**Background**
An operator of solar parks and large roofs washes its panels with its own crews and pays for its own repairs. It needs a tracked, radio-controlled, battery-powered robot that drives on the panels and washes them with brushes and water. About 200 a year will be built.

**Goals**
- Wash a strip 1.3 m wide and leave no track marks, driving either way.
- Reach 35 m/min, and work on wet glass sloping 12 degrees.
- Run 5 hours on a charge, at 48 V, with 500 W of rated motor power in all.
- Use no more than 6 l/min of water at 3 bar, and withstand 6 bar.
- Tow the crew's hose (13 mm outside, 8 mm bore, 30 N of drag) without driving over it.
- Stop at the array's edge. A stop button on the machine must act whatever the software does.
- One fitter changes worn bristles on site with hand tools.

**Constraints**
- Van rack: 2.0 x 1.7 m, 0.45 m high.
- Mass 65 kg at most. It comes apart for carrying, with no piece over 40 kg.
- Mean pressure under the tracks 8 kPa at most. Steps between panels reach 5 mm.
- Outdoors, air up to 45 °C, IP65.
- Selling price about 9,000 euros.
- The maker is a sheet-metal and machine shop. Its press brake folds 1.6 m, and there is 3,000 euros for dedicated tooling, so no moulds.

---

**Marks, weight and slope**

The track marks decide the layout. A brush has to follow the tracks whichever way the robot drives. One brush at one end leaves marks in reverse, and one brush between the tracks never wipes their path. So I put a brush across each end. The belts are 684 mm wide over their outer edges, well inside the 1,300 mm brushes.

I size the drive at the 65 kg limit, 638 N. On 12 degrees the slope takes 133 N, the hose 30 N, and I allow 25 N of bristle drag per brush: 213 N, or 106 N a track. At the belt's pitch radius of 60.5 mm that is 6.4 N m. Turning on the spot, with a friction of 0.5 and 700 mm of belt on the glass, takes 0.5 x 638 x 0.7 / 4 = 56 N m. Over 604 mm between tracks that is 92 N, or 5.6 N m each.

A 150 W motor with a 28:1 planetary reducer gives 0.48 x 28 x 0.9 = 12 N m. At 3,000 rpm its 38-tooth, 10 mm pitch pulley runs at 107 x 0.38 = 40.7 m/min. Two of these and two 100 W brush motors use up the 500 W.

For pressure I take belts 80 mm wide: 638 / (2 x 0.08 x 0.7) = 5.7 kPa. A 50 mm belt would give 9.1 kPa and fail.

**One track, built twice**

Both tracks are one design turned half round, so one drives at the rear and the other at the front. Mirrored tracks would need left and right plates, which costs money at 200 a year.

Each track is two 3 mm plates of 5052 aluminium, 116 mm apart, laser-cut with one folded lip. The belt is a polyurethane timing belt with soft rubber tread. Its V-guide runs in a groove in every wheel, so turning doesn't push it off. The pulleys are turned from 6061 bar. A stock module 3 gear hob with a 14.5 degree pressure angle cuts their teeth: its gaps are 6.9 mm wide and the belt's teeth 5.3 mm, so I buy no special hob.

At 30 N m peak the belt pulls 496 N. With 150 N left in the slack strand the pulley sees about 800 N. The reducer's shaft takes 53.5/97.5 of that, about 440 N, against its 900 N rating. A 6805 bearing on the outer plate takes the rest. Its holder is centred by the bearing before its screws are tightened, so the plates needn't line up perfectly. When the upper strand is the tight one it runs round the idler, whose two bearings then share 2 x 646 = 1,290 N.

**Heads that float and come off**

The inner track plates run on past the pulleys as arms. Each head hinges on them and rests on their top edges through two screws with polyurethane buffers. The screws let it down by up to 6 degrees, and it is free to rise to 12. A rigid head could not ride up where it catches on a panel's edge. One turn of the screws lowers the brush 1.25 x 186 / 60 = 3.9 mm, and the setting stays when the head comes off. Two M10 screws, reached from outside, release a head once its plug and water tube are pulled.

The brush motor could sit in line with the roller. With heads turned half round there would be one motor on each side, and the robot would be 2 x (687 + 177) = 1,728 mm wide. With its hose boom parked lengthwise it is 1,722 mm long, so it would not fit the rack's 1,700 either way round. So the motor lies above the roller, nearly 9 mm clear of the bristles at its lowest, and drives it through a stainless 06B chain under an end cover. It slides 5 mm to take up chain wear. It gives 3.4 N m; 25 N of drag at 65 mm needs 1.6.

The roller core is a 30 mm square aluminium tube, 1.5 mm thick, which drives ten bought bristle segments. It sags about 0.4 mm under some 1.8 kg. A 20 x 60 x 2 mm tube, the spine, carries the head between its end plates.

The hoods are 1.5 mm 5052, folded six times. A moulded plastic hood is ruled out by the tooling money, and the 1,374 mm length fits the brake. In steel of the same thickness the two hoods would add about 8.5 kg and use up nearly all the mass allowance.

**Keeping the hose away**

A hose fixed to one end gets driven over when the robot reverses. I use a 945 mm boom that swivels all round on a post in the lid. The hose runs inside its outer part, and a clamp in the tip takes its pull, so none of it reaches the rotary union on top. With 30 N hanging from the tip, the 20 x 40 x 2 mm tube sees about 14 MPa beside the hose slot. A raised head passes 5 mm under the unloaded boom. The hose's 30 N bends the boom down by 1.6 to 2.7 mm there and about 0.16 mm of play in its bushes, over the hub's 78 mm, takes up to 1.9 more. The lid gives a little too, so nothing sure is left: before release the post must be taller or the lift stops must act sooner, and this gap is to be tested.

Water goes down the hollow post to a tee and through 10 mm tubes to a spray pipe in each head. Twelve nozzles of 0.4 l/min use 4.8 l/min at 3 bar.

**Box, cables and stopping**

The box is a folded and welded 2 mm tray with a gasketed lid. Two 20 mm cross tubes are welded through it, and M12 bolts hold the tracks to their ends. The battery lies across the middle. The four motor drivers sit on thermal paste on the shaded floor. Switch, charging socket and vent are in the rear wall, so the lid stays shut in daily use. A bolt parks the boom before the lid opens. Lid and boom, about 3.6 kg at 0.21 m, make 7.4 N m on hinges that hold 10.

Cables leave through sealed plugs. Each brush motor's cable is clipped on top of the spine, away from the bristles.

The stop button breaks the 12 V feed to the contactor's coil, the track brakes and the drivers' enable inputs. The brakes close without power. Four ultrasonic sensors look down 472 mm ahead of and behind the robot's middle.

**Building and mending it**

The box is fitted out first. Each track is built on its inner plate, with the belt slid on before the outer plate closes it. The tracks are bolted to the box, then the heads are hung and their depth set.

To change bristles, the fitter removes the chain cover, opens the chain and takes out six housing screws. With the head taken off and held clear of the ground, the roller drops out through slots in the end plates. One cross bolt then frees the segments, and no bearing is pulled. A track belt is a bigger job, because the outer plate has to come off.

**Check against the brief**

- Washed width: met, 1,300 mm. Track marks: both belts lie inside the following brush; the finish on the glass is to be tested.
- Speed: met, 40.7 m/min at rated motor speed, against 35. Slope: torque is met, 6.4 of 12 N m going straight; turning on the slope takes 12 for a short time, against 30 at peak. It needs a grip of 0.34 on wet glass, to be tested.
- Run time: 48 V x 25 Ah x 0.85 / 205 W = 5.0 h. The draw is an estimate and there is no margin, so to be tested. At that draw an aged pack will fall short, so unless the measured draw is well below it, the pack must be larger than 25 Ah.
- Voltage and motor power: met, 48 V and 500 W.
- Water: met, 4.8 of 6 l/min. The 6 bar is to be tested.
- Hose: the boom reaches past the ends (782 mm at most, with a head raised) and the sides (756 mm), but not the corners, about 1,075 mm out. There the hose can lie on a hood; a boom longer than that would prevent it and could still park within the rack's 2,000 mm. Driving back towards the hose leaves it slack in the robot's path, and nothing in the model draws it in. So keeping off the hose isn't shown: a take-up reel, or a crew member who keeps the hose taut, has yet to be settled with the buyer. To be tested.
- Edge: at full speed downhill, with 0.1 s of delay, stopping before the middle passes the edge needs a grip of about 0.27. To be tested. The leading head already hangs over by then. Past that point the robot tips, and off a roof it could kill someone below. Catching it is missed: that takes a safety line anchored up the slope, and the model has no eye for one. The boom swivels all round above the lid and the robot turns beneath it, so I have still to work out where the line can leave the chassis and stay clear of the tracks, the brushes, the boom and the hose, and what pull the eye must take. I hold back the robot's release until it has this eye and the line has been shown to catch it sliding.
- Stop button: met by the circuit.
- Bristle change: hand tools are enough; one fitter doing it alone is to be tested.
- Rack: met, 1,722 mm with the boom parked, 1,513 wide and 366 high, in 2,000 x 1,700 x 450.
- Mass: my design figure is 52 kg, and adding up the parts comes nearer 56. Both are under 65; weigh the first one. With the heads off, the chassis is about 35 kg by estimate, against 40.
- Pressure: met, 5.7 of 8 kPa at the mass limit as a mean over the belts' footprint. The tread's raised diamonds cover 59% of it, so they press with about 10.
- Steps: met. The roller hangers clear the glass by 9 mm, and the end plates by 14 with the head right down.
- IP65 and 45 °C: to be tested.
- Price: not costed, so the 9,000 euros isn't shown; parts and hours must be priced before release. Folded sheet, one track design, the stock hob and bought gearmotors serve it.
- Tooling: no moulds; the jigs and cutting dies are not costed, and have to be added up against the 3,000 euros.

The weak spot I watch is the arm under the motor side of a head. If someone drops a head from full lift, I estimate 150 MPa there against a yield of 193. That needs a drop test.

design.py (build123d, millimetres) builds the pieces and their assembly, and ends with product, the parts list, where each made piece names the folder of its shop programs. Part 1 of 4:

FILE: design.py
"""Tracked solar panel cleaning robot: two belt tracks, two hooded 1.3 m roller brushes, a control box and a hose boom."""

import math
from collections import defaultdict

from build123d import *


X, Y, Z = Vector(1, 0, 0), Vector(0, 1, 0), Vector(0, 0, 1)
UP = (Align.CENTER, Align.CENTER, Align.MIN)
DOWN = (Align.CENTER, Align.CENTER, Align.MAX)
BOTH = (-1, 1)
HALF_TURNS = (Location(), Rot(0, 0, 180))

# Stock and fits
HOOD_T, SHEET_T, PLATE_T, LUG_T = 1.5, 2, 3, 5
PITCH = {3: 0.5, 4: 0.7, 5: 0.8, 6: 1, 8: 1.25, 10: 1.5, 12: 1.75}  # ISO metric coarse
CLEAR = {3: 3.4, 4: 4.5, 5: 5.5, 6: 6.6, 8: 8.5, 10: 10.5, 12: 13}
CLINCH = {4: (5.4, 7.9, 2), 5: (6.4, 8.7, 2)}  # self-clinching nuts: the hole, the body and its height
RIVET_NUT = {4: (6, 10), 5: (7, 12), 6: (9, 14)}  # the hole and the length
BLIND_NUT_D = 6.35  # the hole for an M4 sealed clinch nut
POM_PRESS, POM_PLAY = 0.09, 0.25  # acetal's interference, and the play of a bush before it is pressed in
G14, G14_PITCH, G18, G18_PITCH = 13.16, 1.337, 9.73, 0.907  # pipe threads G1/4 and G1/8
K5, N7 = 0.01, 0.02  # the ring that turns is pressed: its journal over the bore, or its seat under the outside diameter
G6, H7 = 0.01, 0.02  # the ring that stands slides: its journal under the bore, or its seat over the outside diameter
BEARINGS = {"6805": (25, 37, 7), "6001": (12, 28, 8), "6000": (10, 26, 8), "6002": (15, 32, 9), "6902": (15, 28, 7)}
END_FLOAT, SHOULDER_BACK = 0.3, 1  # an idler's or roller's play to each spacer, and the set-back of its axle's shoulders

# Track, from the middle of the pulleys' line: x along it, y up, z out from the robot's middle
AXLE_H, PULLEY_X, TRACK_Z = 68, 350, 302
INNER_Z, TRACK_GAP = 241, 116
GAP_Z = INNER_Z + PLATE_T
OUTER_Z = GAP_Z + TRACK_GAP
BELT_W, BELT_PITCH, BELT_TOOTH_H, BELT_TOOTH_W, BELT_TIP_W, BELT_BACK = 80, 10, 2.5, 5.3, 3.5, 2  # T10-1780
GUIDE_W, GUIDE_H, GUIDE_FLANK, GROOVE_W, GROOVE_DEPTH = 13, 6.5, 19, 13.5, 7.5  # the belt's K13 V-guide, and its groove in every wheel
TREAD_H, TREAD_ALONG, TREAD_ACROSS = 1.5, 132, 6
PULLEY_TEETH, PULLEY_R, PULLEY_W = 38, 59.55, BELT_W  # the outside radius of a T10 pulley, which the belt lies on
HOB_MODULE, HOB_ANGLE = 3, 14.5  # leaves gaps 6.9 wide with 20 degree flanks, deeper than a T10 hob's
HUB_D, HUB_BORE, RECESSES = 38, 26, [(49.5, 30), (47, 36)]  # the recesses' radius and depth, from each face
LOBE_R, LOBE_DROP, WEB_Y, WEB_X, OUTER_LIP = 50, 2, -13, 262, 14  # the lip ends 7 beside belt and pulleys, so a slack strand sags past it
INNER_LOBE_R, INNER_TOP, INNER_LIP, INNER_LIP_X, ARM_R = 44, 38, 22, 490, 16
CROSS_X, CROSS_Y, CROSS_D, CROSS_BORE, CROSS_THREAD = 258, 22, 20, 8, 30
SLEEVE_PILOT, PILOT_L = 16, 2.5
SPACER_D, SPACERS = 14, [(-232, 15), (0, 15), (232, 15)]
ROLLER_X, ROLLER_D, ROLLER_W, ROLLER_BORE = 113, 44, BELT_W, 22
ROLLER_Y = -PULLEY_R + BELT_TOOTH_H + ROLLER_D / 2
HANGER_W, HANGER_TOP, HANGER_PITCH, HANGER_Y = 48, 30, 15, 20
HANGER_SCREWS = [(s * ROLLER_X + k * HANGER_PITCH / 2, HANGER_Y) for s in BOTH for k in BOTH]
TENSION_SLOT, ANCHOR_X, ANCHOR_W, ANCHOR_L, ANCHOR_PITCH = 66, 296, 12, 36, 24
EYE_D, EYE_W, EYE_L, EYE_WASHER = 14, 7, 70, 3  # DIN 444 M6 on a DIN 7349 washer
EYE_Z = EYE_WASHER + EYE_W / 2
HOLDER_T, HOLDER_WINDOW, HOLDER_PCD, HOLDER_FLOAT = 9, 34, 46, 1
HOLDER_D = 56
MOTOR_W, MOTOR_PILOT, MOTOR_PCD, REDUCER_L, TRACK_MOTOR_L = 60, 50, 70, 75, 200  # 60 mm planetary flange
OUTPUT_D, OUTPUT_L, OUTPUT_SHOULDER, KEY_W, KEY_TOP = 14, 30, 4, 5, 9  # DIN 6885 key
HUB_Z, SHOULDER_D, HUB_KEYED, HUB_RELIEF = INNER_Z + OUTPUT_SHOULDER, 28, 30, 20  # the drive pulley's hub
END_WASHER_T, MOTOR_FLANGE = 3, 8
IDLER_AXLE_D, ROLLER_AXLE_D, END_THREAD = 15, 13, 15

# Head pivots and edge sensors, in the track's coordinates
PIVOT_X, PIVOT_Y, PIVOT_THREAD = 458, 18, 24
ARM_H, ARM_ROOT_R = 2 * (INNER_TOP - PIVOT_Y), 40
REST_R, REST_Y, REST_RAMP = 60, 4, (34, 43)  # the seat on an arm's edge that a head rests on, and the ramp down to it, from the pivot
HEAD_DOWN, HEAD_UP = 6, 12  # down: 19 mm of bristle engagement, with the end plates 13 mm clear of the glass; up: under the boom
STOP_BLOCK_W, STOP_BLOCK_L, DEPTH_SCREW_L = 16, 20, 50  # a turn lowers the brush 3.9 mm
BUFFER_D, BUFFER_H, BUFFER_PLATE, BUFFER_THREAD = 20, 20, 2, 8
LIFT_STOP_R, LIFT_STOP_W, LIFT_STOP_L, LUG_CHIN = 50, 12, 18, [(30, -45), (58, -51)]
PIVOT_D, PIVOT_BUSH_D, PIVOT_HEAD_D, PIVOT_HEAD_T, PIVOT_PILOT, PIVOT_LEAD = 22, 25, 28, 3, 7, 4
PIVOT_GAP, PIVOT_PLAY = 10, 1  # on each side: from the arm to the lug, and from the lug's bush to the sleeve's head
LUG_Z = GAP_Z + PIVOT_GAP + LUG_T / 2
SENSOR_X, SENSOR_Z, SENSOR_SIZE = 472, 338, (44, 84, 18)
SENSOR_SCREWS, TIE_HOLES = [(s * 8, y) for s in BOTH for y in (6, 26)], [(s * 5, -34) for s in BOTH]
SENSOR_ARM_W, SENSOR_ARM_H, SENSOR_ARM_TO = 38, 14, 373
SENSOR_BLOCK, SENSOR_FOOT_PITCH = (34, 16, 25), 22
LIP_Y, LIP_Z = INNER_TOP + 2 * PLATE_T, GAP_Z - INNER_LIP + SENSOR_BLOCK[1] / 2  # the top of the inner plate's lip, and its line of screws
SENSOR_Y = LIP_Y + SENSOR_BLOCK[2]

# Head, from the middle of the brush: x away from the chassis, y up, z toward the chain
BRUSH_X, BRUSH_D, BRUSH_L, SEGMENTS = 644, 130, 1300, 10
BRUSH_H = BRUSH_D / 2
HOOD_END, HOOD_R, SHOULDER_R = 687, 3, 8
HOOD_BENDS = [SHOULDER_R, SHOULDER_R, HOOD_R, HOOD_R, SHOULDER_R, SHOULDER_R]
HOOD_IN, HOOD_LOW, SHOULDER_Y, CROWN_Y, CROWN_X, CROWN_W, RISER = -94, 30, 127, 146, 5, 126, 6
EAVE, HEM = (96, SHOULDER_Y), (119, 23)
HOOD = [(HOOD_IN, HOOD_LOW), (HOOD_IN, SHOULDER_Y), (CROWN_X - CROWN_W / 2 - RISER, SHOULDER_Y), (CROWN_X - CROWN_W / 2, CROWN_Y),
        (CROWN_X + CROWN_W / 2, CROWN_Y), (CROWN_X + CROWN_W / 2 + RISER, SHOULDER_Y), EAVE, HEM]
FALL = (Vector(HEM) - Vector(EAVE)).normalized()  # down the outer wall
FACING = Z.cross(FALL)  # out of it
SLOT_L, SLOT_W, SLOT_PITCH = 210, 48, 390
END_Z, END_TAB, END_SCREW_Z, END_PLAY = HOOD_END - PLATE_T, 20, HOOD_END - 10, 0.4
CROWN_SCREW, EAVE_SCREWS, WALL_SCREW_Y = 47, (16, 95), 103
FOOT_LOW = (10, -31)  # from here the end plates and the chain cover rise at 20 degrees or less to the glass, and ride up a panel's edge
END_HEEL = [(-54, FOOT_LOW[1]), (-64, -12)]
SPINE_W, SPINE_H, SPINE_WALL, FLANGE_T, FLANGE_W = 20, 60, 2, 8, 60
SPINE_X, SPINE_Y, SPINE_END = HOOD_IN + HOOD_T, HOOD_LOW + SPINE_H / 2, END_Z - FLANGE_T
SPINE_SCREWS = [(SPINE_Y + k * 20, s * z) for z in (432, 637) for s in BOTH for k in BOTH]
FLANGE_SCREWS = [(SPINE_X + x, SPINE_Y + k * 16) for x in (10, 50) for k in BOTH]
FOOT_W, FOOT_H, FOOT_PITCH, FOOT_TAB, LUG_R = 60, 56, 36, 20, 19
FOOT_BOLTS = [(SPINE_Y + k * FOOT_PITCH / 2, s * LUG_Z + j * FOOT_PITCH / 2) for s in BOTH for j in BOTH for k in BOTH]
HEAD_PIVOT = (PIVOT_X - BRUSH_X, AXLE_H + PIVOT_Y - BRUSH_H)
GROMMET_Z, GROMMET_D, GROMMET_BORE = 150, 16, 12
HANDLE_PITCH, HANDLE_H, HANDLE_D, HANDLE_STUD, HANDLE_FEET, HANDLE_FOOT_T = 110, 42, 12, 16, 140, 6
HOUSING_D, HOUSING_T, HOUSING_LIP_D, STUB_WAY_D = 56, 11, 26, 28
IDLE_FLANGE_D, IDLE_FLANGE_T, IDLE_PCD, IDLE_LIP_D = 60, 5, 48, 24
IDLE_BOSS_D, IDLE_BOSS_L, BRUSH_FLOAT = 33, 7, 3
IDLE_WAY_D = IDLE_BOSS_D + END_PLAY
CORE_W, CORE_WALL, CORE_END, CROSS_BOLT_Z, CROSS_BOLT_HOLE = 30, 1.5, 673, 665, 5.1
COLLAR_D, COLLAR_T, COLLAR_WASHER_D = 68, 12, 50
STUB_PLUG_D, STUB_PLUG_L, STUB_COLLAR_L, STUB_NECK_D, STUB_HOLLOW = 32, 40, 3, 18, (20, 22)
STUB_PLAY = 0.4  # in the core's bore, which is left as extruded; the epoxy fills it
STUB_SQUARE = CORE_W - 2 * CORE_WALL - STUB_PLAY
SLEEVE_D, TUFT_ROWS, TUFTS, TUFT_ROOT, TUFT_TIP = 48, 12, 8, 6, 15
CHAIN_PITCH, CHAIN_LINKS, CHAIN_ROLLER, CHAIN_INSIDE, CHAIN_LEAN, CHAIN_Z = 9.525, 34, 6.35, 5.72, 15, 709  # ISO 606 06B-1
SPROCKET_TEETH, SPROCKET_D, SPROCKET_T, SPROCKET_HUB, SPROCKET_L, SET_SCREW_Z = 12, 40, 5.3, 25, 20, 12.5
SPROCKET_R = CHAIN_PITCH / 2 / math.sin(math.pi / SPROCKET_TEETH)
CHAIN_SPAN = (CHAIN_LINKS - SPROCKET_TEETH) / 2 * CHAIN_PITCH
CHAIN_WAY = Y.rotate(Axis.Z, -CHAIN_LEAN)
BRUSH_MOTOR = CHAIN_WAY * CHAIN_SPAN
BRUSH_MOTOR_L, BRUSH_MOTOR_PILOT, BRUSH_MOTOR_PCD, STUB_KEY_L = 177, 32, 52, 16
CHAIN_SLACK, CHAIN_TAKE_UP = 1, 5  # the motor's travel in and out, for 3% of chain stretch
COVER_DEPTH, COVER_POSTS = 65, [(67, 102), (-38, 11)]
COVER_FOOT = [(76, HEM[1]), (48, -17), FOOT_LOW, (-44, FOOT_LOW[1]), (-54, HOOD_LOW)]
# Each end plate's foot, before and behind the slot that the roller drops out of. The drive end's follows the chain cover and closes it
DRIVE_FOOT = COVER_FOOT[:3], [(-FOOT_LOW[0], FOOT_LOW[1])]
IDLE_FOOT = [(63, HEM[1]), (33, -20), (IDLE_WAY_D / 2, -26)], [(-IDLE_WAY_D / 2, -25), (-34, FOOT_LOW[1])]
PIPE_AT, PIPE_D, PIPE_WALL, PLUG_HEAD, PLUG_SPIGOT = (84, 59), 20, 5, 16, 6
PIPE_END, NOZZLES, NOZZLE_PITCH = END_Z - PLUG_HEAD, 6, 216  # the fans overlap on the glass with the head right down
CLIP_REACH, CLIP_RISE, CLIP_T, CLIPS = 12, 5.5, 1.4, (250, 390)  # the motor cable's clips on top of the spine
NOZZLE_WAY, INLET_WAY = Y.rotate(Axis.Z, 170), Y.rotate(Axis.Z, 60)
SKIRT_L, SKIRT_H, STRIP_W, SKIRT_PITCH, SKIRT_FALL = 1324, 80, 20, 434, 94
SKIRT_SCREWS = [(k - 1.5) * SKIRT_PITCH for k in range(4)]
RAIL_LOW, RAIL_LIP, RAIL_TAB, RAIL_SKIRT_Y, RAIL_SCREWS = -12, 16, 30, 7, [(-82, 3), (-70, 3)]

# Box and lid, in the robot's coordinates
BOX_L, BOX_W, BOX_Z, BOX_H = 548, 400, 62, 122
FLOOR_Z, SEAM = BOX_Z + SHEET_T, 0.25
LID_Z, LID_H, LID_PLAY, LID_OPEN = 190, 26, 1.5, 100
LID_L, LID_W = BOX_L + 2 * (LID_PLAY + SHEET_T), BOX_W + 2 * (LID_PLAY + SHEET_T)
GASKET, GASKET_T, GASKET_W, GASKET_R = (BOX_L + 2, BOX_W + 2), 6, 9, (1, 3)
BEAM_T, BEAM_X, BEAM_Y, BEAM_ROOT, BEAM_TIP, BEAM_TEE = 8, 262, 189, 60, 20, 68
BACKING = (HANDLE_PITCH + 24, 30)
BEAM_SCREWS = [(s * 27, k * 183) for s in BOTH for k in BOTH]
SOCKET_H, POWER_Y, SIGNAL_Y, POWER_D, SIGNAL_D, SOCKET_BACK = 138, 120, 165, 21, 13, 14  # round sockets for 21 and 13 mm panel holes
PLUG_L = {POWER_D: 68, SIGNAL_D: 52}
SWITCH_Y, SWITCH_D, SWITCH_BACK, CHARGE_Y, CHARGE_D, VENT_H, VENT_D = 85, 19, 30, -83, 17, 111, 12  # in the rear wall
CATCH_X, HINGE_H, HINGE_OUT, HINGE_W, HINGE_PITCH, HINGE_UP, HINGE_DOWN = 162, 162, 9.5, 40, 26, 13, 15
LATCH_H, LATCH_OUT, LATCH_OPEN, LATCH_PITCH, LATCH_SCREW_H, KEEPER_H, KEEPER_PITCH, KEEPER_SCREW_H = 124, 9, 45, 26, 136, 169, 12, 179
STOP_AT, STOP_D, STOP_H, STOP_BASE, STOP_BARREL, STOP_BACK, STOP_TRAVEL = (150, -82), 68, 44, 13, 22, 45, 4
ANTENNA_AT, ANTENNA_D, ANTENNA_H = (150, 82), 44, 16
BATTERY, STRAP_Y, STRAP_W, STRAP_FOOT, STUD_X = (160, 320, 85), 90, 25, 26, 96
DECK_X, DECK_L, DECK_W, DECK_RISE, STANDOFF_D = 178, 132, 204, 8, {3: 4.2, 4: 7.1}
DECK_Z = BOX_Z + DECK_RISE
DECK_POSTS = [(s * 58, k * 88) for s in BOTH for k in BOTH]
DRIVER, DRIVER_Y, DRIVER_PITCH = (124, 76, 33), 142, 114
BOARD_L, BOARD_W, BOARD_T, BOARD_Y, BOARD_RISE = 120, 100, 1.6, -22, 10
BOARD_HOLES = [(s * (BOARD_L / 2 - 5), k * (BOARD_W / 2 - 5)) for s in BOTH for k in BOTH]
BOARD_PLUGS = {"supply": (-40, -43), "contactor": (-22, -43), "near brake": (-10, -43), "far brake": (2, -43), "stop": (14, -43),
               "front brush": (34, -43), "near track": (-53, 8), "rear brush": (-53, 26), "far track": (36, 43), "receiver": (16, 43),
               "front near edge": (53, -22), "front far edge": (53, 22), "rear near edge": (-53, -10), "rear far edge": (-36, 43)}
# Switchgear and receiver on the decks: place, size, distance between the two screws
RECEIVER, BREAKER, CONTACTOR, BUS = ((0, 58), (64, 28, 16), 54), ((0, -55), (76, 44, 42), 64), ((0, 0), (68, 40, 52), 56), ((0, 55), (108, 34, 22), 96)
FUSE, CHARGE_FUSE, PRECHARGE_FUSE = (((25 * k, 90 * s), (44, 14, 18), 36) for k, s in ((0, -1), (1, 1), (-1, 1)))

# Post and boom, from the lid's middle
POST_D, POST_H, POST_PCD, POST_THREAD, PORT_H, WATER_D = 42, 38, 24, 13, 22, 8
SEAL_D, SEAL_CORD, SEAL_GROOVE_W, SEAL_GROOVE_DEPTH = 32, 2, 2.7, 1.5  # the O-ring under the foot, round its four screws
SEAT_D, SEAT_Y = 21, -18  # the spot face that the outlet's sealing ring lies on
SPINDLE_D, BUSH_D, BUSH_L, BUSH_LIP, HUB_H, HUB_PLAY = 30, 33, 20, 1.5, 78, 0.5
SPINDLE_H = POST_H + HUB_H + 2 * BUSH_LIP + HUB_PLAY
CAP_D, CAP_T, UNION_H, ELBOW_H, TAIL_L = 36, 2, 30, 45, 68
BOOM_L, BOOM_W, BOOM_H, BOOM_WALL, BOOM_ANGLE, BOOM_SLOT_X, BOOM_SLOT_L, BOOM_SLOT_W = 945, 20, 40, 2, 209.5, 350, 110, 15.5
BOOM_Z = LID_Z + POST_H + BUSH_LIP + HUB_H - 2 - BOOM_H / 2
TEE_ARM, COLLET_D, COLLET_L, TUBE_D, HOSE_D = 28, 18, 12, 10, 13
TEE_CLIP_X, TEE_CLIP_H, TEE_CLIP_SEAT, HOSE_DROP = 30, 14, 2.5, 6
INSERT_L, INSERT_PLAY, GRIP_SCREWS, GRIP_UP, GRIP_HEAD_D, GRIP_RIB = 40, 0.3, (10, 30), 8, 7.3, 0.5  # the hose clamp in the boom's tip
BOOM_PARKED, LOCK_D, LOCK_L, LOCK_KNOB, LOCK_TRAVEL = 180, 15, 60, 45, 10  # the bolt inside the boom that parks it along the hinges
LOCK_WAY_D, LOCK_POCKET_L, LOCK_POCKET_DEPTH = LOCK_D + 0.3, 18, 9
LOCK_Z = BOOM_Z - BOOM_H / 2 + BOOM_WALL + LOCK_D / 2


def circle_of(d, start=0.0, about=(0, 0)):
    """Four holes on a pitch circle."""
    return [(about[0] + d / 2 * math.cos(a), about[1] + d / 2 * math.sin(a)) for a in (math.radians(start + 90 * k) for k in range(4))]


def beside(points, d):
    """The line that runs d to the right of an open line of points."""
    points = [Vector(p) for p in points]
    ways = [(b - a).normalized().cross(Z) for a, b in zip(points, points[1:])]
    moved = [p + (a + b) * (d / (1 + a.dot(b))) for p, a, b in zip(points, ways[:1] + ways, ways + ways[-1:])]
    return [(p.X, p.Y) for p in moved]


def rounded(points, radii):
    """A polygon with a radius at each corner."""
    radii = radii if isinstance(radii, list) else [radii] * len(points)
    with BuildSketch() as shape:
        Polygon(*points, align=None)
        for point, r in zip(points, radii):
            if r:
                fillet(shape.vertices().sort_by_distance((*point, 0))[0], r)
    return shape.sketch


def bend_radii(points, t, r, depth=0.0):
    """The radii at this depth under the skin of a folded sheet; r is the inside radius, or a list with one for each bend."""
    turns = [(Vector(b) - Vector(a)).cross(Vector(c) - Vector(b)).Z < 0 for a, b, c in zip(points, points[1:], points[2:])]
    return [inside + (t - depth if right else depth) for inside, right in zip(r if isinstance(r, list) else [r] * len(turns), turns)]


def folded(points, t, r):
    """The section of a folded sheet that lies to the right of the points."""
    skin, back = ([0, *bend_radii(points, t, r, depth), 0] for depth in (0, t))
    return rounded([*points, *beside(points, t)[::-1]], skin + back[::-1])


def fold(a, b, t, leg, up=1, ears=0.0):
    """Folds a flange square from the edge a-b of a flat that lies to its left, on z = 0. Its wall runs on by ears past the bend."""
    edge = Vector(b) - Vector(a)
    out = edge.normalized().cross(Z)
    plane = Plane((*a, 0 if up > 0 else t), x_dir=out, z_dir=out.cross(Z * up))
    extrude(plane * folded([(2 * t, leg), (2 * t, 0), (-1, 0)], t, t), edge.length, dir=edge.normalized())
    if ears:
        wall = rounded([(t, 2 * t), (2 * t, 2 * t), (2 * t, leg), (t, leg)], 0)
        extrude(Pos(edge.normalized() * -ears) * (plane * wall), edge.length + 2 * ears, dir=edge.normalized())


def tray(length, width, height, up):
    """Folds four walls on a flat; the long walls close the corners."""
    # Seams and corner reliefs are welded shut and ground before coating; they are drawn as they leave the brake
    x, y = length / 2 - 2 * SHEET_T, width / 2 - 2 * SHEET_T
    Box(2 * x, 2 * y, SHEET_T, align=UP)
    for s in BOTH:
        fold((-s * x, -s * y), (s * x, -s * y), SHEET_T, height, up, 2 * SHEET_T)
        fold((s * x, -s * y), (s * x, s * y), SHEET_T, height, up, SHEET_T - SEAM)


def broken(points, c=0.5):
    """A turned piece's half section (r, z), anticlockwise, with a chamfer on each outside corner."""
    out = []
    for a, b, d in zip(points[-1:] + points, points, points[1:] + points[:1]):
        u, v = Vector(b) - Vector(a), Vector(d) - Vector(b)
        if b[0] and u.cross(v).Z > 0 and abs(u.dot(v)) < 1e-9:
            size = min(c, 0.3 * u.length, 0.3 * v.length)
            out += [(p.X, p.Y) for p in (Vector(b) - u.normalized() * size, Vector(b) + v.normalized() * size)]
        else:
            out.append(b)
    return out


def stepped(*steps, start=0.0):
    """Points (r, z) along diameters that each run up to a z."""
    starts = [start, *(z for _, z in steps)]
    return [p for (d, z), z0 in zip(steps, starts) for p in ((d / 2, z0), (d / 2, z))]


def section(outside, inside=None, start=0.0, c=0.5):
    """A half section from its outside and inside steps (diameter, up to z)."""
    return broken(stepped(*outside, start=start) + stepped(*(inside or [(0, outside[-1][1])]), start=start)[::-1], c)


def turn(points, mode=Mode.ADD):
    revolve(Plane.XZ * rounded(points, 0), Axis.Z, mode=mode)


def spot(at, way=Z, side=None):
    """A place whose z runs along way, and whose x along side."""
    return Location(Plane(at, x_dir=side, z_dir=way))


def holes(points, d):
    """Round holes in a sketch."""
    with Locations(*points):
        Circle(d / 2, mode=Mode.SUBTRACT)


def bore(at, way, d, depth):
    with Locations(spot(at, way)):
        Cylinder(d / 2, depth, align=UP, mode=Mode.SUBTRACT)


def tap_drill(d, depth, pitch=None):
    """Diameter and full depth of the hole under a blind thread."""
    pitch = pitch or PITCH[d]
    return round(d - pitch + 0.001, 1), depth + 3 * pitch


def drill(at, way, d, depth):
    """A blind hole that ends in the drill's point."""
    shape = rounded([(0, 0), (d / 2, 0), (d / 2, depth), (0, depth + 0.3 * d)], 0)
    revolve(spot(at, way) * (Plane.XZ * shape), Axis(at, way), mode=Mode.SUBTRACT)


def tap(at, way, d, depth, pitch=None):
    drill(at, way, *tap_drill(d, depth, pitch))
    bore(at, way, d, depth)


def hexagon(across, z0, z1, mode=Mode.ADD):
    with BuildSketch(Plane.XY.offset(z0)) as shape:
        RegularPolygon(across / 2, 6, major_radius=False)
    extrude(shape.sketch, z1 - z0, mode=mode)


def block(x0, x1, y0, y1, z0, z1, mode=Mode.ADD):
    with Locations(((x0 + x1) / 2, (y0 + y1) / 2, (z0 + z1) / 2)):
        Box(abs(x1 - x0), abs(y1 - y0), abs(z1 - z0), mode=mode)


def box_tube(width, height, wall, plane=Plane.XY):
    with BuildSketch(plane) as shape:
        RectangleRounded(width, height, wall)
        Rectangle(width - 2 * wall, height - 2 * wall, mode=Mode.SUBTRACT)
    return shape.sketch


def keyseat(way, d, z, width, length, depth):
    with BuildSketch(Plane(way * (d / 2 - depth) + Z * z, x_dir=Z, z_dir=way)) as shape:
        SlotOverall(length, width)
    extrude(shape.sketch, depth + 1, mode=Mode.SUBTRACT)


# ---------------------------------------------------------------- Track

def side_plate(lobe_r, lobe_y, top):
    """A web between two round ends, the outline that both track plates are built on."""
    with BuildSketch() as plate:
        reach = Vector(WEB_X - PULLEY_X, WEB_Y - lobe_y)
        tangent = Vector(PULLEY_X, lobe_y) + reach.normalized().rotate(Axis.Z, math.degrees(math.acos(lobe_r / reach.length))) * lobe_r
        half = [(WEB_X, WEB_Y), (tangent.X, tangent.Y), (PULLEY_X, lobe_y), (PULLEY_X, top)]
        add(rounded([*half, *((-x, y) for x, y in half[::-1])], [15, 0, 0, 0, 0, 0, 0, 15]))
        with Locations((-PULLEY_X, lobe_y), (PULLEY_X, lobe_y)):
            Circle(lobe_r)
    return plate.sketch


def track_holes():
    holes([(s * CROSS_X, CROSS_Y) for s in BOTH], SLEEVE_PILOT)
    holes(SPACERS, CLEAR[6])
    holes(HANGER_SCREWS + ANCHOR_SCREWS, CLEAR[5])
    with Locations((PULLEY_X, 0)):
        SlotOverall(TENSION_SLOT, CLEAR[6], mode=Mode.SUBTRACT)


ANCHOR_SCREWS = [(ANCHOR_X, s * ANCHOR_PITCH / 2) for s in BOTH]
LIP_NUTS = [*(s * SENSOR_X + k * SENSOR_FOOT_PITCH / 2 for s in BOTH for k in BOTH), TEE_CLIP_X]
HOLDER_SCREWS, MOTOR_SCREWS = circle_of(HOLDER_PCD, 0, (-PULLEY_X, 0)), circle_of(MOTOR_PCD, 45, (-PULLEY_X, 0))


def make_outer_plate():
    top = LOBE_R - LOBE_DROP
    with BuildPart() as plate:
        with BuildSketch():
            add(side_plate(LOBE_R, -LOBE_DROP, top))
            track_holes()
            holes([(-PULLEY_X, 0)], HOLDER_WINDOW)
            holes(HOLDER_SCREWS, 4 + HOLDER_FLOAT)
        extrude(amount=PLATE_T)
        fold((PULLEY_X - 6, top), (6 - PULLEY_X, top), PLATE_T, OUTER_LIP, -1)
    return plate.part


def make_inner_plate():
    """Runs on past both pulleys as the arms that carry the heads, which bear on it in its own plane."""
    tip, seat = PIVOT_X + REST_R + ARM_R, PIVOT_Y + REST_Y
    arm = [(tip, INNER_TOP - ARM_H), (tip, seat), (PIVOT_X + REST_RAMP[1], seat), (PIVOT_X + REST_RAMP[0], INNER_TOP)]
    corners = [ARM_R, 3, 12, 2]
    with BuildPart() as plate:
        with BuildSketch() as flat:
            add(side_plate(INNER_LOBE_R, 0, INNER_TOP))
            add(rounded([(-tip, INNER_TOP), (tip, INNER_TOP), (tip, INNER_LOBE_R + 1), (-tip, INNER_LOBE_R + 1)], 0), mode=Mode.SUBTRACT)
            add(rounded([*arm, *((-x, y) for x, y in arm[::-1])], corners + corners[::-1]))
            fillet([flat.vertices().sort_by_distance((s * (PULLEY_X + INNER_LOBE_R), INNER_TOP - ARM_H, 0))[0] for s in BOTH], ARM_ROOT_R)
            track_holes()
            holes([(-PULLEY_X, 0)], MOTOR_PILOT + 0.2)
            holes(MOTOR_SCREWS, CLINCH[5][0])
            holes([(s * PIVOT_X, PIVOT_Y) for s in BOTH], SLEEVE_PILOT)
        extrude(amount=PLATE_T)
        fold((INNER_LIP_X, INNER_TOP), (-INNER_LIP_X, INNER_TOP), PLATE_T, INNER_LIP, -1)
        for x in LIP_NUTS:
            bore((x, LIP_Y, LIP_Z - INNER_Z), -Y, CLINCH[4][0], PLATE_T)
    return plate.part


def tapped_ends(length, d, depth):
    tap((0, 0, 0), Z, d, depth)
    tap((0, 0, length), -Z, d, depth)


PLATE_SPACER = section([(SPACER_D, TRACK_GAP)])
PLATE_SLEEVE = section([(SLEEVE_PILOT - 0.3, 0), (CROSS_D, TRACK_GAP), (SLEEVE_PILOT - 0.3, TRACK_GAP + PILOT_L)], [(CLEAR[12], TRACK_GAP + PILOT_L)], -PILOT_L, 0.3)


def make_plate_spacer():
    with BuildPart() as spacer:
        turn(PLATE_SPACER)
        tapped_ends(TRACK_GAP, 6, END_THREAD)
    return spacer.part


def make_plate_sleeve():
    with BuildPart() as sleeve:
        turn(PLATE_SLEEVE)
    return sleeve.part


def vee(width, depth, r, z):
    """The section (r, z) of the V-guide or of its groove, which has this width at the radius r."""
    tip = width / 2 - depth * math.tan(math.radians(GUIDE_FLANK))
    return [(r, z + width / 2), (r - depth, z + tip), (r - depth, z - tip), (r, z - width / 2)]


PULLEY_Z = TRACK_Z - PULLEY_W / 2
PULLEY_GROOVE = vee(GROOVE_W, GROOVE_DEPTH, PULLEY_R, PULLEY_W / 2)
IDLER_SEAT, IDLER_SEAT_L = BEARINGS["6001"][1] - N7, BEARINGS["6001"][2] + END_FLOAT
IDLER_PULLEY = section([(2 * PULLEY_R, PULLEY_W)], [(IDLER_SEAT, IDLER_SEAT_L), (HUB_BORE, PULLEY_W - IDLER_SEAT_L), (IDLER_SEAT, PULLEY_W)])
HUB_START, HUB_END, JOURNAL_Z = HUB_Z - PULLEY_Z, OUTER_Z - PULLEY_Z, OUTER_Z - (HOLDER_T + BEARINGS["6805"][2]) / 2
DRIVE_PULLEY = section([(HUB_D, 0), (2 * PULLEY_R, PULLEY_W), (SHOULDER_D, JOURNAL_Z - PULLEY_Z), (BEARINGS["6805"][0] + K5, HUB_END)], [(OUTPUT_D, HUB_END)], HUB_START, 0.4)
SHAFT_KEYWAY = KEY_TOP + 0.3


HOB_SHIFT = PULLEY_R / HOB_MODULE - PULLEY_TEETH / 2 - 1


def tooth_gap():
    """The gap that the hob generates, about +x."""
    angle, pitch_r = math.radians(HOB_ANGLE), HOB_MODULE * PULLEY_TEETH / 2
    base, root = pitch_r * math.cos(angle), PULLEY_R - 2.25 * HOB_MODULE

    def flank(r, side):
        roll = math.sqrt(max((r / base) ** 2 - 1, 0))
        half = (math.pi / 2 - 2 * HOB_SHIFT * math.tan(angle)) / PULLEY_TEETH + roll - math.atan(roll) - math.tan(angle) + angle
        return X.rotate(Axis.Z, side * math.degrees(half)) * r

    with BuildSketch() as gap:
        with BuildLine():
            for s in BOTH:
                ThreePointArc(*(flank(r, s) for r in (base, pitch_r, PULLEY_R + 0.2)))
            Polyline(flank(base, -1), flank(root, -1), flank(root, 1), flank(base, 1))
            Line(*(flank(PULLEY_R + 0.2, s) for s in BOTH))
        make_face()
    return gap.sketch


def pulley(half):
    """A turned blank with the V-guide's groove, a recess in each face, and hobbed teeth."""
    turn(half)
    turn(PULLEY_GROOVE, Mode.SUBTRACT)
    for r, depth in RECESSES:
        for z0, z1 in ((0, depth), (PULLEY_W - depth, PULLEY_W)):
            turn([(HUB_D / 2, z0), (r, z0), (r, z1), (HUB_D / 2, z1)], Mode.SUBTRACT)
    gap = tooth_gap()
    with BuildSketch() as gaps:
        with PolarLocations(0, PULLEY_TEETH, 180 / PULLEY_TEETH):
            add(gap)
    extrude(gaps.sketch, PULLEY_W, mode=Mode.SUBTRACT)


def make_drive_pulley():
    """Keyed on the reducer's 14 mm shaft, which fixes it; its journal runs in a floating bearing."""
    # The belt loads it with 500 N, and 800 at peak torque; the reducer's output takes 55% of that, and is rated for 900 N
    with BuildPart() as wheel:
        pulley(DRIVE_PULLEY)
        drill((0, 0, HUB_END), -Z, HUB_RELIEF, HUB_END - HUB_START - HUB_KEYED)
        block(0, SHAFT_KEYWAY, -KEY_W / 2, KEY_W / 2, HUB_START, HUB_START + HUB_KEYED + 1, Mode.SUBTRACT)
    return wheel.part


def make_idler_pulley():
    with BuildPart() as wheel:
        pulley(IDLER_PULLEY)
    return wheel.part


OUTER_HOLDER = section([(HOLDER_D, HOLDER_T)], [(BEARINGS["6805"][1] + H7, HOLDER_T)])


def make_outer_holder():
    """Its bearing centres it on the reducer's axis before its screws are tightened, and slides 1 mm each way in it."""
    with BuildPart() as holder:
        turn(OUTER_HOLDER)
        for x, y in circle_of(HOLDER_PCD):
            bore((x, y, 0), Z, 4, HOLDER_T)
    return holder.part


def axle(length, d, bearing, wheel_w):
    """A fixed axle on which both bearings slide, so that neither heat nor turning errors can thrust them against each other."""
    journal, _, width = BEARINGS[bearing]
    end = (length - wheel_w) / 2 + width + SHOULDER_BACK
    return section([(journal - G6, end), (d, length - end), (journal - G6, length)], c=0.4)


ROLLER_AXLE_L = TRACK_GAP - 2 * LUG_T
IDLER_SPACER, ROLLER_SPACER = (16, 12.2, (TRACK_GAP - PULLEY_W) / 2), (14, 10.2, (ROLLER_AXLE_L - ROLLER_W) / 2)  # keep each wheel on its axle
IDLER_AXLE, ROLLER_AXLE = axle(TRACK_GAP, IDLER_AXLE_D, "6001", PULLEY_W), axle(ROLLER_AXLE_L, ROLLER_AXLE_D, "6000", ROLLER_W)
ROLLER_SEAT, ROLLER_SEAT_L = BEARINGS["6000"][1] - N7, BEARINGS["6000"][2] + END_FLOAT
ROLLER = section([(ROLLER_D, ROLLER_W)], [(ROLLER_SEAT, ROLLER_SEAT_L), (ROLLER_BORE, ROLLER_W - ROLLER_SEAT_L), (ROLLER_SEAT, ROLLER_W)])
ROLLER_GROOVE = vee(GROOVE_W, GROOVE_DEPTH, ROLLER_D / 2 + BELT_TOOTH_H, ROLLER_W / 2)


def make_idler_axle():
    with BuildPart() as pin:
        turn(IDLER_AXLE)
        tapped_ends(TRACK_GAP, 6, END_THREAD)
    return pin.part


def make_roller_axle():
    with BuildPart() as pin:
        turn(ROLLER_AXLE)
        tapped_ends(ROLLER_AXLE_L, 5, END_THREAD)
    return pin.part


def make_roller():
    with BuildPart() as roller:
        turn(ROLLER)
        turn(ROLLER_GROOVE, Mode.SUBTRACT)
    return roller.part


def make_roller_hanger():
    top, w = HANGER_TOP - ROLLER_Y, HANGER_W / 2
    with BuildPart() as hanger:
        with BuildSketch():
            add(rounded([(-w, 0), (w, 0), (w, top), (-w, top)], [0, 0, 5, 5]))
            Circle(w)
            holes([(0, 0)], CLEAR[5])
            holes([(s * HANGER_PITCH / 2, HANGER_Y - ROLLER_Y) for s in BOTH], 5)
        extrude(amount=LUG_T)
    return hanger.part


ANCHOR_HOLES = [((-ANCHOR_W / 2, 0, EYE_Z), X, CLEAR[6], ANCHOR_W), *(((0, s * ANCHOR_PITCH / 2, 0), Z, CLEAR[5], ANCHOR_W) for s in BOTH)]


def make_tension_anchor():
    with BuildPart() as anchor:
        Box(ANCHOR_W, ANCHOR_L, ANCHOR_W, align=UP)
        for hole in ANCHOR_HOLES:
            bore(*hole)
    return anchor.part


def round_belt(s, r, pitch_r):
    """The place at s along the belt's pitch line, moved out to the radius r; its y points outward."""
    laps, s = divmod(s, 2 * PULLEY_X + math.pi * pitch_r)
    angle = max(s - 2 * PULLEY_X, 0) / pitch_r
    return Rot(0, 0, 180 * laps) * Location((max(PULLEY_X - s, -PULLEY_X) - r * math.sin(angle), r * math.cos(angle), 0), (0, 0, math.degrees(angle)))


def make_track_belt():
    pitch_r = PULLEY_TEETH * BELT_PITCH / 2 / math.pi
    teeth = PULLEY_TEETH + 4 * PULLEY_X // BELT_PITCH
    tooth = [(BELT_TOOTH_W / 2, 0), (BELT_TIP_W / 2, -BELT_TOOTH_H), (-BELT_TIP_W / 2, -BELT_TOOTH_H), (-BELT_TOOTH_W / 2, 0)]
    inside = [(round_belt(k * BELT_PITCH, PULLEY_R, pitch_r) * Pos(x, y)).position for k in range(teeth) for x, y in tooth]
    with BuildPart() as belt:
        with BuildSketch():
            SlotCenterToCenter(2 * PULLEY_X, 2 * (PULLEY_R + BELT_BACK))
            Polygon(*inside, align=None, mode=Mode.SUBTRACT)
        extrude(amount=BELT_W / 2, both=True, clean=False)
        # The V-guide is drawn without the notches that let it bend
        guide = Plane.YZ * rounded([(PULLEY_R + 1, GUIDE_W / 2), *vee(GUIDE_W, GUIDE_H, PULLEY_R, 0), (PULLEY_R + 1, -GUIDE_W / 2)], 0)
        for half_turn in HALF_TURNS:
            extrude(half_turn * guide, PULLEY_X, both=True, clean=False)
            revolve(half_turn * Pos(-PULLEY_X, 0) * guide, Axis((half_turn * Pos(-PULLEY_X, 0)).position, Z), 180, clean=False)
    return belt.part


def make_track_tread():
    """35 Shore A rubber with a diamond pattern, vulcanised on the belt's back."""
    r = AXLE_H - TREAD_H
    along, across = (4 * PULLEY_X + 2 * math.pi * r) / TREAD_ALONG, BELT_W / TREAD_ACROSS
    with BuildPart() as diamond:
        with BuildSketch(Plane.XZ.offset(-TREAD_H)):
            Polygon((-0.4 * along, 0), (0, -0.4 * across), (0.4 * along, 0), (0, 0.4 * across), align=None)
        extrude(amount=TREAD_H + 0.5)
    rows = [(round_belt(k * along / 2, r, r), TREAD_ACROSS - k % 2) for k in range(2 * TREAD_ALONG)]
    with BuildPart() as tread:
        with BuildSketch():
            SlotCenterToCenter(2 * PULLEY_X, 2 * r)
            SlotCenterToCenter(2 * PULLEY_X, 2 * (PULLEY_R + BELT_BACK), mode=Mode.SUBTRACT)
        extrude(amount=BELT_W / 2, both=True)
        with Locations(*(row * Pos(0, 0, (j - (count - 1) / 2) * across) for row, count in rows for j in range(count))):
            add(diamond.part, clean=False)
    return tread.part


# ---------------------------------------------------------------- Head pivots and sensor arms

CROSS_L = 2 * INNER_Z


PIVOT_ROD = section([(SLEEVE_PILOT - 0.3, 0), (CROSS_D, CROSS_L), (SLEEVE_PILOT - 0.3, CROSS_L + PIVOT_PILOT)], [(CROSS_BORE, CROSS_L + PIVOT_PILOT)], -PIVOT_PILOT, 0.3)


def make_cross_tube():
    with BuildPart() as tube:
        Cylinder(CROSS_D / 2, CROSS_L, align=UP)
        Cylinder(CROSS_BORE / 2, CROSS_L, align=UP, mode=Mode.SUBTRACT)
        tapped_ends(CROSS_L, 12, CROSS_THREAD)
    return tube.part


def make_pivot_rod():
    """Its pilots stand through the track plates: they keep it there when the head is off, and centre the pivot sleeves."""
    with BuildPart() as rod:
        turn(PIVOT_ROD)
        tap((0, 0, -PIVOT_PILOT), Z, 10, PIVOT_THREAD)
        tap((0, 0, CROSS_L + PIVOT_PILOT), -Z, 10, PIVOT_THREAD)
    return rod.part


PIVOT_L, PIVOT_JOURNAL = PIVOT_GAP + LUG_T + BUSH_LIP + PIVOT_PLAY + PIVOT_HEAD_T, PIVOT_D - POM_PLAY
PIVOT_SLEEVE = broken([(CROSS_D / 2, 0), *stepped((PIVOT_JOURNAL, PIVOT_L - PIVOT_HEAD_T), (PIVOT_HEAD_D, PIVOT_L), start=PIVOT_LEAD),
                       *stepped((SLEEVE_PILOT - 0.2, PIVOT_PILOT), (CLEAR[10], PIVOT_L))[::-1]], 0.3)
PIVOT_BUSH = section([(PIVOT_HEAD_D, 0), (PIVOT_BUSH_D + POM_PRESS, LUG_T)], [(PIVOT_D, LUG_T)], -BUSH_LIP, 0.4)


def make_pivot_sleeve():
    """Captive on its screw, which finds the rod's thread first and then draws the tapered nose through the bush and onto the rod's pilot."""
    with BuildPart() as sleeve:
        turn(PIVOT_SLEEVE)
    return sleeve.part


def make_pivot_bush():
    with BuildPart() as bush:
        turn(PIVOT_BUSH)
    return bush.part


SENSOR_BLOCK_HOLES = [((s * SENSOR_FOOT_PITCH / 2, 0, 0), Z, CLEAR[4], SENSOR_BLOCK[2]) for s in BOTH]


def make_sensor_block():
    with BuildPart() as foot:
        Box(*SENSOR_BLOCK, align=UP)
        for hole in SENSOR_BLOCK_HOLES:
            bore(*hole)
    return foot.part


def make_sensor_arm():
    """A channel that holds the edge sensor out in front of the belt; y runs outward."""
    w, near, far = SENSOR_ARM_W / 2 - 2 * SHEET_T, GAP_Z - INNER_LIP - SENSOR_Z, SENSOR_ARM_TO - SENSOR_Z
    with BuildPart() as arm:
        block(-w, w, near, far, 0, SHEET_T)
        fold((w, near), (w, far), SHEET_T, SENSOR_ARM_H)
        fold((-w, far), (-w, near), SHEET_T, SENSOR_ARM_H)
        fillet([e for e in arm.edges().filter_by(Axis.X) if e.center().Z > SENSOR_ARM_H - 0.1], 4)
        for x, y in SENSOR_SCREWS + TIE_HOLES:
            bore((x, y, 0), Z, CLEAR[3], SHEET_T)
        for s in BOTH:
            bore((s * SENSOR_FOOT_PITCH / 2, LIP_Z - SENSOR_Z, 0), Z, CLEAR[4], SHEET_T)
    return arm.part


# ---------------------------------------------------------------- Head

def on_eave(fall, z=0.0, out=0.0):
    """A point on the hood's outer wall."""
    return Vector(EAVE) + FALL * fall + FACING * out + Z * z


def end_screws(z):
    """Where the hood is screwed to an end plate: the point on its skin, and the way out."""
    return [*((Vector(CROWN_X + s * CROWN_SCREW, CROWN_Y, z), Y) for s in BOTH), *((on_eave(f, z), FACING) for f in EAVE_SCREWS), (Vector(HOOD_IN, WALL_SCREW_Y, z), -X)]


# The screws that go through the hood's inner wall into the spine's rivet nuts, by their thread, and the grommets: y, z
HANDLE_SCREWS, GROMMETS = ([(SPINE_Y, s * z) for s in BOTH] for z in (HANDLE_FEET / 2, GROMMET_Z))
INTO_SPINE = {4: SPINE_SCREWS, 5: HANDLE_SCREWS, 6: FOOT_BOLTS}
CLIP_FEET = [Vector(SPINE_X + SPINE_W / 2, SPINE_Y + SPINE_H / 2, z) for z in CLIPS]


def hood(slots):
    extrude(folded(HOOD, HOOD_T, HOOD_BENDS), HOOD_END, both=True)
    with BuildSketch(Plane((CROWN_X, CROWN_Y, 0), x_dir=Z, z_dir=Y)) as openings:
        with Locations(*((k * SLOT_PITCH, 0) for k in slots)):
            SlotOverall(SLOT_L, SLOT_W)
    extrude(openings.sketch, -HOOD_T, mode=Mode.SUBTRACT)
    for at, out in end_screws(END_SCREW_Z) + end_screws(-END_SCREW_Z):
        bore(at, -out, CLEAR[4], HOOD_T)
    for d, points in (*((CLEAR[size], screws) for size, screws in INTO_SPINE.items()), (GROMMET_D, GROMMETS)):
        for y, z in points:
            bore((HOOD_IN, y, z), X, d, HOOD_T)


def make_front_hood():
    with BuildPart() as shell:
        hood((-1, 0, 1))
        for z in SKIRT_SCREWS:
            bore(on_eave(SKIRT_FALL, z), -FACING, CLINCH[4][0], HOOD_T)
    return shell.part


def make_rear_hood():
    with BuildPart() as shell:
        hood(BOTH)
    return shell.part


# One screw stands between the chain's strands and the others outside it, so that a key reaches all four with the chain on
BRUSH_MOTOR_SCREWS = circle_of(BRUSH_MOTOR_PCD, -CHAIN_LEAN, (BRUSH_MOTOR.X, BRUSH_MOTOR.Y))
DRIVE_SCREWS, IDLE_SCREWS = (circle_of(d)[:3] for d in (HOLDER_PCD, IDLE_PCD))

def end_plate(up, driven):
    """Closes the hood's section, with three tabs that the hood is screwed to, and a slot from below for the roller."""
    inset, relief = HOOD_T + 2 * PLATE_T, PLATE_T
    (toe, heel), way, screws = (DRIVE_FOOT, STUB_WAY_D, DRIVE_SCREWS) if driven else (IDLE_FOOT, IDLE_WAY_D, IDLE_SCREWS)
    rim = beside(HOOD, HOOD_T + END_PLAY)
    foot = [(rim[-1][0], HEM[1]), *toe, (toe[-1][0], 0), (heel[0][0], 0), *heel, *END_HEEL, (rim[0][0], RAIL_LOW)]
    corners = bend_radii(HOOD, HOOD_T, HOOD_BENDS, HOOD_T + END_PLAY) + [HOOD_R if y else 0 for _, y in foot]
    tabs = [(Vector(CROWN_X + CROWN_SCREW + 7, CROWN_Y - inset), Vector(CROWN_X - CROWN_SCREW - 7, CROWN_Y - inset), relief),
            (Vector(HOOD_IN + inset, WALL_SCREW_Y + 10), Vector(HOOD_IN + inset, WALL_SCREW_Y - 10), relief),
            (on_eave(EAVE_SCREWS[1] + 6, 0, -inset), on_eave(EAVE_SCREWS[0] - 6, 0, -inset), 12)]
    with BuildSketch() as flat:
        add(rounded(rim[1:-1] + foot, corners))
        for a, b, lead in tabs:
            along = (b - a).normalized()
            out = along.cross(Z)
            notch = [a - along * lead - out * relief, a - out * relief, a, b, b - out * relief, b + along * relief - out * relief,
                     b + along * relief + out * inset, a - along * lead + out * inset]
            add(rounded([(p.X, p.Y) for p in notch], [1, 1, 0, 0, 1, 1, 0, 0]), mode=Mode.SUBTRACT)
        holes([(0, 0)], way)
        holes(screws, CLINCH[5][0])
        holes([PIPE_AT], CLEAR[5])
        holes(FLANGE_SCREWS, CLEAR[6])
        holes(RAIL_SCREWS, CLEAR[4])
        if driven:  # the motor slides in its slots to tension the chain
            holes(COVER_POSTS, CLINCH[5][0])
            travel = CHAIN_SLACK + CHAIN_TAKE_UP
            with Locations(Location(BRUSH_MOTOR + CHAIN_WAY * (CHAIN_TAKE_UP - travel / 2), (0, 0, 90 - CHAIN_LEAN))):
                SlotCenterToCenter(travel, BRUSH_MOTOR_PILOT + 0.4, mode=Mode.SUBTRACT)
                SlotCenterToCenter(travel + BRUSH_MOTOR_PCD, CLEAR[5], mode=Mode.SUBTRACT)
                with GridLocations(0, BRUSH_MOTOR_PCD, 1, 2):
                    SlotCenterToCenter(travel, CLEAR[5], mode=Mode.SUBTRACT)
    extrude(flat.sketch, PLATE_T)
    for a, b, _ in tabs:
        fold((a.X, a.Y), (b.X, b.Y), PLATE_T, END_TAB, up)
    for at, out in end_screws(HOOD_END - END_SCREW_Z if up > 0 else END_SCREW_Z - END_Z):
        bore(at - out * HOOD_T, -out, CLINCH[4][0], PLATE_T)


def make_drive_end_plate():
    """The chain case's back wall. The housing covers the slot but for a slit at the case's lowest point, which drains it."""
    with BuildPart() as plate:
        end_plate(-1, True)
    return plate.part


def make_idle_end_plate():
    with BuildPart() as plate:
        end_plate(1, False)
    return plate.part


SPINE_HOLES = [((-SPINE_W / 2, y - SPINE_Y, z), X, GROMMET_D, SPINE_W) for y, z in GROMMETS]
SPINE_HOLES += [((-SPINE_W / 2, y - SPINE_Y, z), X, RIVET_NUT[size][0], SPINE_WALL) for size, screws in INTO_SPINE.items() for y, z in screws]
SPINE_HOLES += [((0, SPINE_H / 2, z), -Y, RIVET_NUT[4][0], SPINE_WALL) for z in CLIPS]


def make_spine():
    """The tube behind the hood's inner wall that carries the head."""
    with BuildPart() as spine:
        extrude(box_tube(SPINE_W, SPINE_H, SPINE_WALL), SPINE_END, both=True)
        for hole in SPINE_HOLES:
            bore(*hole)
    return spine.part


def make_spine_flange():
    with BuildPart() as flange:
        with BuildSketch():
            add(rounded([(0, -SPINE_H / 2), (FLANGE_W, -SPINE_H / 2), (FLANGE_W, SPINE_H / 2), (0, SPINE_H / 2)], [0, 12, 12, 0]))
            holes([(x - SPINE_X, y - SPINE_Y) for x, y in FLANGE_SCREWS], 6)
        extrude(amount=FLANGE_T)
    return flange.part


def make_bracket_foot():
    with BuildPart() as foot:
        with BuildSketch():
            RectangleRounded(FOOT_W, FOOT_H, 6)
            with GridLocations(FOOT_PITCH, FOOT_PITCH, 2, 2):
                Circle(CLEAR[6] / 2, mode=Mode.SUBTRACT)
            Rectangle(LUG_T + 0.2, FOOT_TAB + 0.2, mode=Mode.SUBTRACT)
        extrude(amount=LUG_T)
    return foot.part


def make_bracket_lug():
    """Turns on the pivot at its origin, outside the arm; one block on it reaches over the arm and one under it."""
    x, y, h, tab = HOOD_IN - LUG_T - HEAD_PIVOT[0], SPINE_Y - HEAD_PIVOT[1], FOOT_H / 2 - 4, FOOT_TAB / 2
    shoulder, throat = (X.rotate(Axis.Z, s * 130) * LUG_R for s in (1, -1))
    with BuildPart() as lug:
        with BuildSketch():
            add(rounded([(throat.X, throat.Y), *LUG_CHIN, (x, y - h), (x, y - tab), (x + LUG_T - 0.5, y - tab), (x + LUG_T - 0.5, y + tab), (x, y + tab),
                         (x, y + h), (REST_R, y + h), (LUG_R + 14, LUG_R + 4), (shoulder.X, shoulder.Y)], [0, 15, 12, 0, 0, 0, 0, 0, 0, 12, 20, 0]))
            Circle(LUG_R)
            holes([(0, 0)], PIVOT_BUSH_D)
        extrude(amount=LUG_T)
    return lug.part


DEPTH_SCREW_Z = PIVOT_GAP + PLATE_T / 2
STOP_BLOCK_HOLE = ((0, -STOP_BLOCK_W / 2, DEPTH_SCREW_Z), Y, 8, STOP_BLOCK_W)


def make_stop_block():
    """Holds the brush's depth screw over the arm's edge. It is welded on top and at the sides, as the buffer stops on its underside."""
    with BuildPart() as stop:
        Box(STOP_BLOCK_W, STOP_BLOCK_W, STOP_BLOCK_L, align=UP)
        bore(*STOP_BLOCK_HOLE)
    return stop.part


def make_lift_stop():
    """Meets the arm's lower edge flat when the head is right up."""
    with BuildPart() as stop:
        Box(LIFT_STOP_W, LIFT_STOP_W, LIFT_STOP_L, align=UP)
    return stop.part


BRUSH_HOUSING = section([(HOUSING_D, HOUSING_T)], [(BEARINGS["6002"][1] + H7, BEARINGS["6002"][2]), (HOUSING_LIP_D, HOUSING_T)])
IDLE_HOUSING = section([(IDLE_BOSS_D, 0), (IDLE_FLANGE_D, IDLE_FLANGE_T)],
                       [(BEARINGS["6902"][1] + H7, BEARINGS["6902"][2] + BRUSH_FLOAT - IDLE_BOSS_L), (IDLE_LIP_D, IDLE_FLANGE_T)], -IDLE_BOSS_L)


def make_brush_housing():
    """Holds the drive end's bearing against the end plate, which fixes the roller. It comes out with the roller."""
    with BuildPart() as flange:
        turn(BRUSH_HOUSING)
        for x, y in DRIVE_SCREWS:
            bore((x, y, 0), Z, CLEAR[5], HOUSING_T)
    return flange.part


def make_idle_housing():
    """Its boss stands in the end plate's slot. The bearing floats in it and takes up the head's length, and the housing pulls off by hand."""
    with BuildPart() as flange:
        turn(IDLE_HOUSING)
        for x, y in IDLE_SCREWS:
            bore((x, y, 0), Z, CLEAR[5], IDLE_FLANGE_T)
    return flange.part


def make_brush_collar():
    """Closed-cell foam at each end of the bristle segments."""
    # Squeezed by a quarter, the pair keeps the stack tight from 6 mm short to 7 mm long: its scatter is 3 mm at most, and 30 K add 3.8
    with BuildPart() as collar:
        with BuildSketch():
            Circle(COLLAR_D / 2)
            RectangleRounded(CORE_W, CORE_W, CORE_WALL, mode=Mode.SUBTRACT)
        extrude(amount=COLLAR_T)
    return collar.part


def make_brush_washer():
    """Backs the foam collar against the cross bolt."""
    with BuildPart() as washer:
        with BuildSketch():
            Circle(COLLAR_WASHER_D / 2)
            RectangleRounded(CORE_W + END_PLAY, CORE_W + END_PLAY, 1, mode=Mode.SUBTRACT)
        extrude(amount=SHEET_T)
    return washer.part


CORE_HOLES = [((0, -CORE_W / 2, s * CROSS_BOLT_Z), Y, CROSS_BOLT_HOLE, CORE_W) for s in BOTH]


def make_brush_core():
    """A square tube, which drives the bristle segments."""
    with BuildPart() as core:
        extrude(box_tube(CORE_W, CORE_W, CORE_WALL), CORE_END, both=True)
        for hole in CORE_HOLES:
            bore(*hole)
    return core.part


STUB_ROOT, STUB_JOURNAL = [(STUB_PLUG_D, -1), (CORE_W, STUB_COLLAR_L)], BEARINGS["6002"][0] + K5
IDLE_BEARING_Z = HOOD_END - IDLE_BOSS_L + BRUSH_FLOAT / 2
IDLE_STUB_L, DRIVE_STUB_L = IDLE_BEARING_Z - CORE_END + BEARINGS["6902"][2], CHAIN_Z + SPROCKET_L - CORE_END
IDLE_STUB = section([*STUB_ROOT, (STUB_NECK_D, IDLE_BEARING_Z - CORE_END), (STUB_JOURNAL, IDLE_STUB_L)], start=-STUB_PLUG_L, c=0.4)
DRIVE_STUB = section([*STUB_ROOT, (STUB_NECK_D, HOOD_END - CORE_END), (STUB_JOURNAL, CHAIN_Z - CORE_END), (OUTPUT_D - 0.02, DRIVE_STUB_L)], start=-STUB_PLUG_L, c=0.4)
STUB_HOLE = ((0, -STUB_SQUARE / 2, CROSS_BOLT_Z - CORE_END), Y, CROSS_BOLT_HOLE, STUB_SQUARE)
STUB_KEY_Z, STUB_KEY_DEPTH = DRIVE_STUB_L - SPROCKET_L / 2, OUTPUT_D / 2 + KEY_W - KEY_TOP


def stub(half):
    """Its square plug is bedded in epoxy in the core and cross-bolted."""
    # The epoxy cures with both journals in line in V-blocks, and a waxed pin in each cross hole
    turn(half)
    with BuildSketch() as flats:
        Circle(STUB_PLUG_D)
        Rectangle(STUB_SQUARE, STUB_SQUARE, mode=Mode.SUBTRACT)
    extrude(flats.sketch, -STUB_PLUG_L, mode=Mode.SUBTRACT)
    drill((0, 0, -STUB_PLUG_L), Z, *STUB_HOLLOW)
    bore(*STUB_HOLE)


def make_idle_stub():
    with BuildPart() as shaft:
        stub(IDLE_STUB)
        tap((0, 0, IDLE_STUB_L), -Z, 6, END_THREAD)
    return shaft.part


def make_drive_stub():
    with BuildPart() as shaft:
        stub(DRIVE_STUB)
        keyseat(X, OUTPUT_D, STUB_KEY_Z, KEY_W, STUB_KEY_L, STUB_KEY_DEPTH)
    return shaft.part


def make_cover_band():
    with BuildPart() as band:
        extrude(folded(HOOD, HOOD_T, HOOD_BENDS), COVER_DEPTH)
    return band.part


def make_cover_floor():
    with BuildPart() as band:
        extrude(folded([(HEM[0] - 2, HEM[1]), *COVER_FOOT, (HOOD_IN + HOOD_T + SEAM, HOOD_LOW)], HOOD_T, HOOD_R), COVER_DEPTH)
    return band.part


def make_cover_face():
    bend = HOOD_R + HOOD_T
    with BuildPart() as face:
        with BuildSketch():
            add(rounded([*HOOD, *COVER_FOOT], [1, *bend_radii(HOOD, HOOD_T, HOOD_BENDS), 1, HOOD_R, bend, bend, bend, HOOD_R]))
            holes(COVER_POSTS, CLEAR[5])
        extrude(amount=HOOD_T)
    return face.part


NOZZLE_Z = [(k - (NOZZLES - 1) / 2) * NOZZLE_PITCH for k in range(NOZZLES)]
PIPE_BORE = PIPE_D - 2 * PIPE_WALL
PIPE_PORTS = [*((NOZZLE_WAY, z, 5, PITCH[5]) for z in NOZZLE_Z), (INLET_WAY, -GROMMET_Z, G18, G18_PITCH)]
PIPE_PLUG = section([(PIPE_BORE - 0.1, 0), (PIPE_D, PLUG_HEAD)], start=-PLUG_SPIGOT)
PLUG_THREAD = 10


def make_spray_pipe():
    """Six M5 fan nozzles and a G1/8 inlet."""
    with BuildPart() as pipe:
        Cylinder(PIPE_D / 2, 2 * PIPE_END)
        Cylinder(PIPE_BORE / 2, 2 * PIPE_END, mode=Mode.SUBTRACT)
        for way, z, d, _ in PIPE_PORTS:
            bore((0, 0, z), way, d, PIPE_D)
    return pipe.part


def make_pipe_plug():
    with BuildPart() as plug:
        turn(PIPE_PLUG)
        tap((0, 0, PLUG_HEAD), -Z, 5, PLUG_THREAD)
    return plug.part


def make_skirt():
    with BuildPart() as skirt:
        with BuildSketch():
            with Locations((0, (STRIP_W - SKIRT_H) / 2)):
                Rectangle(SKIRT_L, SKIRT_H)
            holes([(x, 0) for x in SKIRT_SCREWS], CLEAR[4])
        extrude(amount=SHEET_T)
    return skirt.part
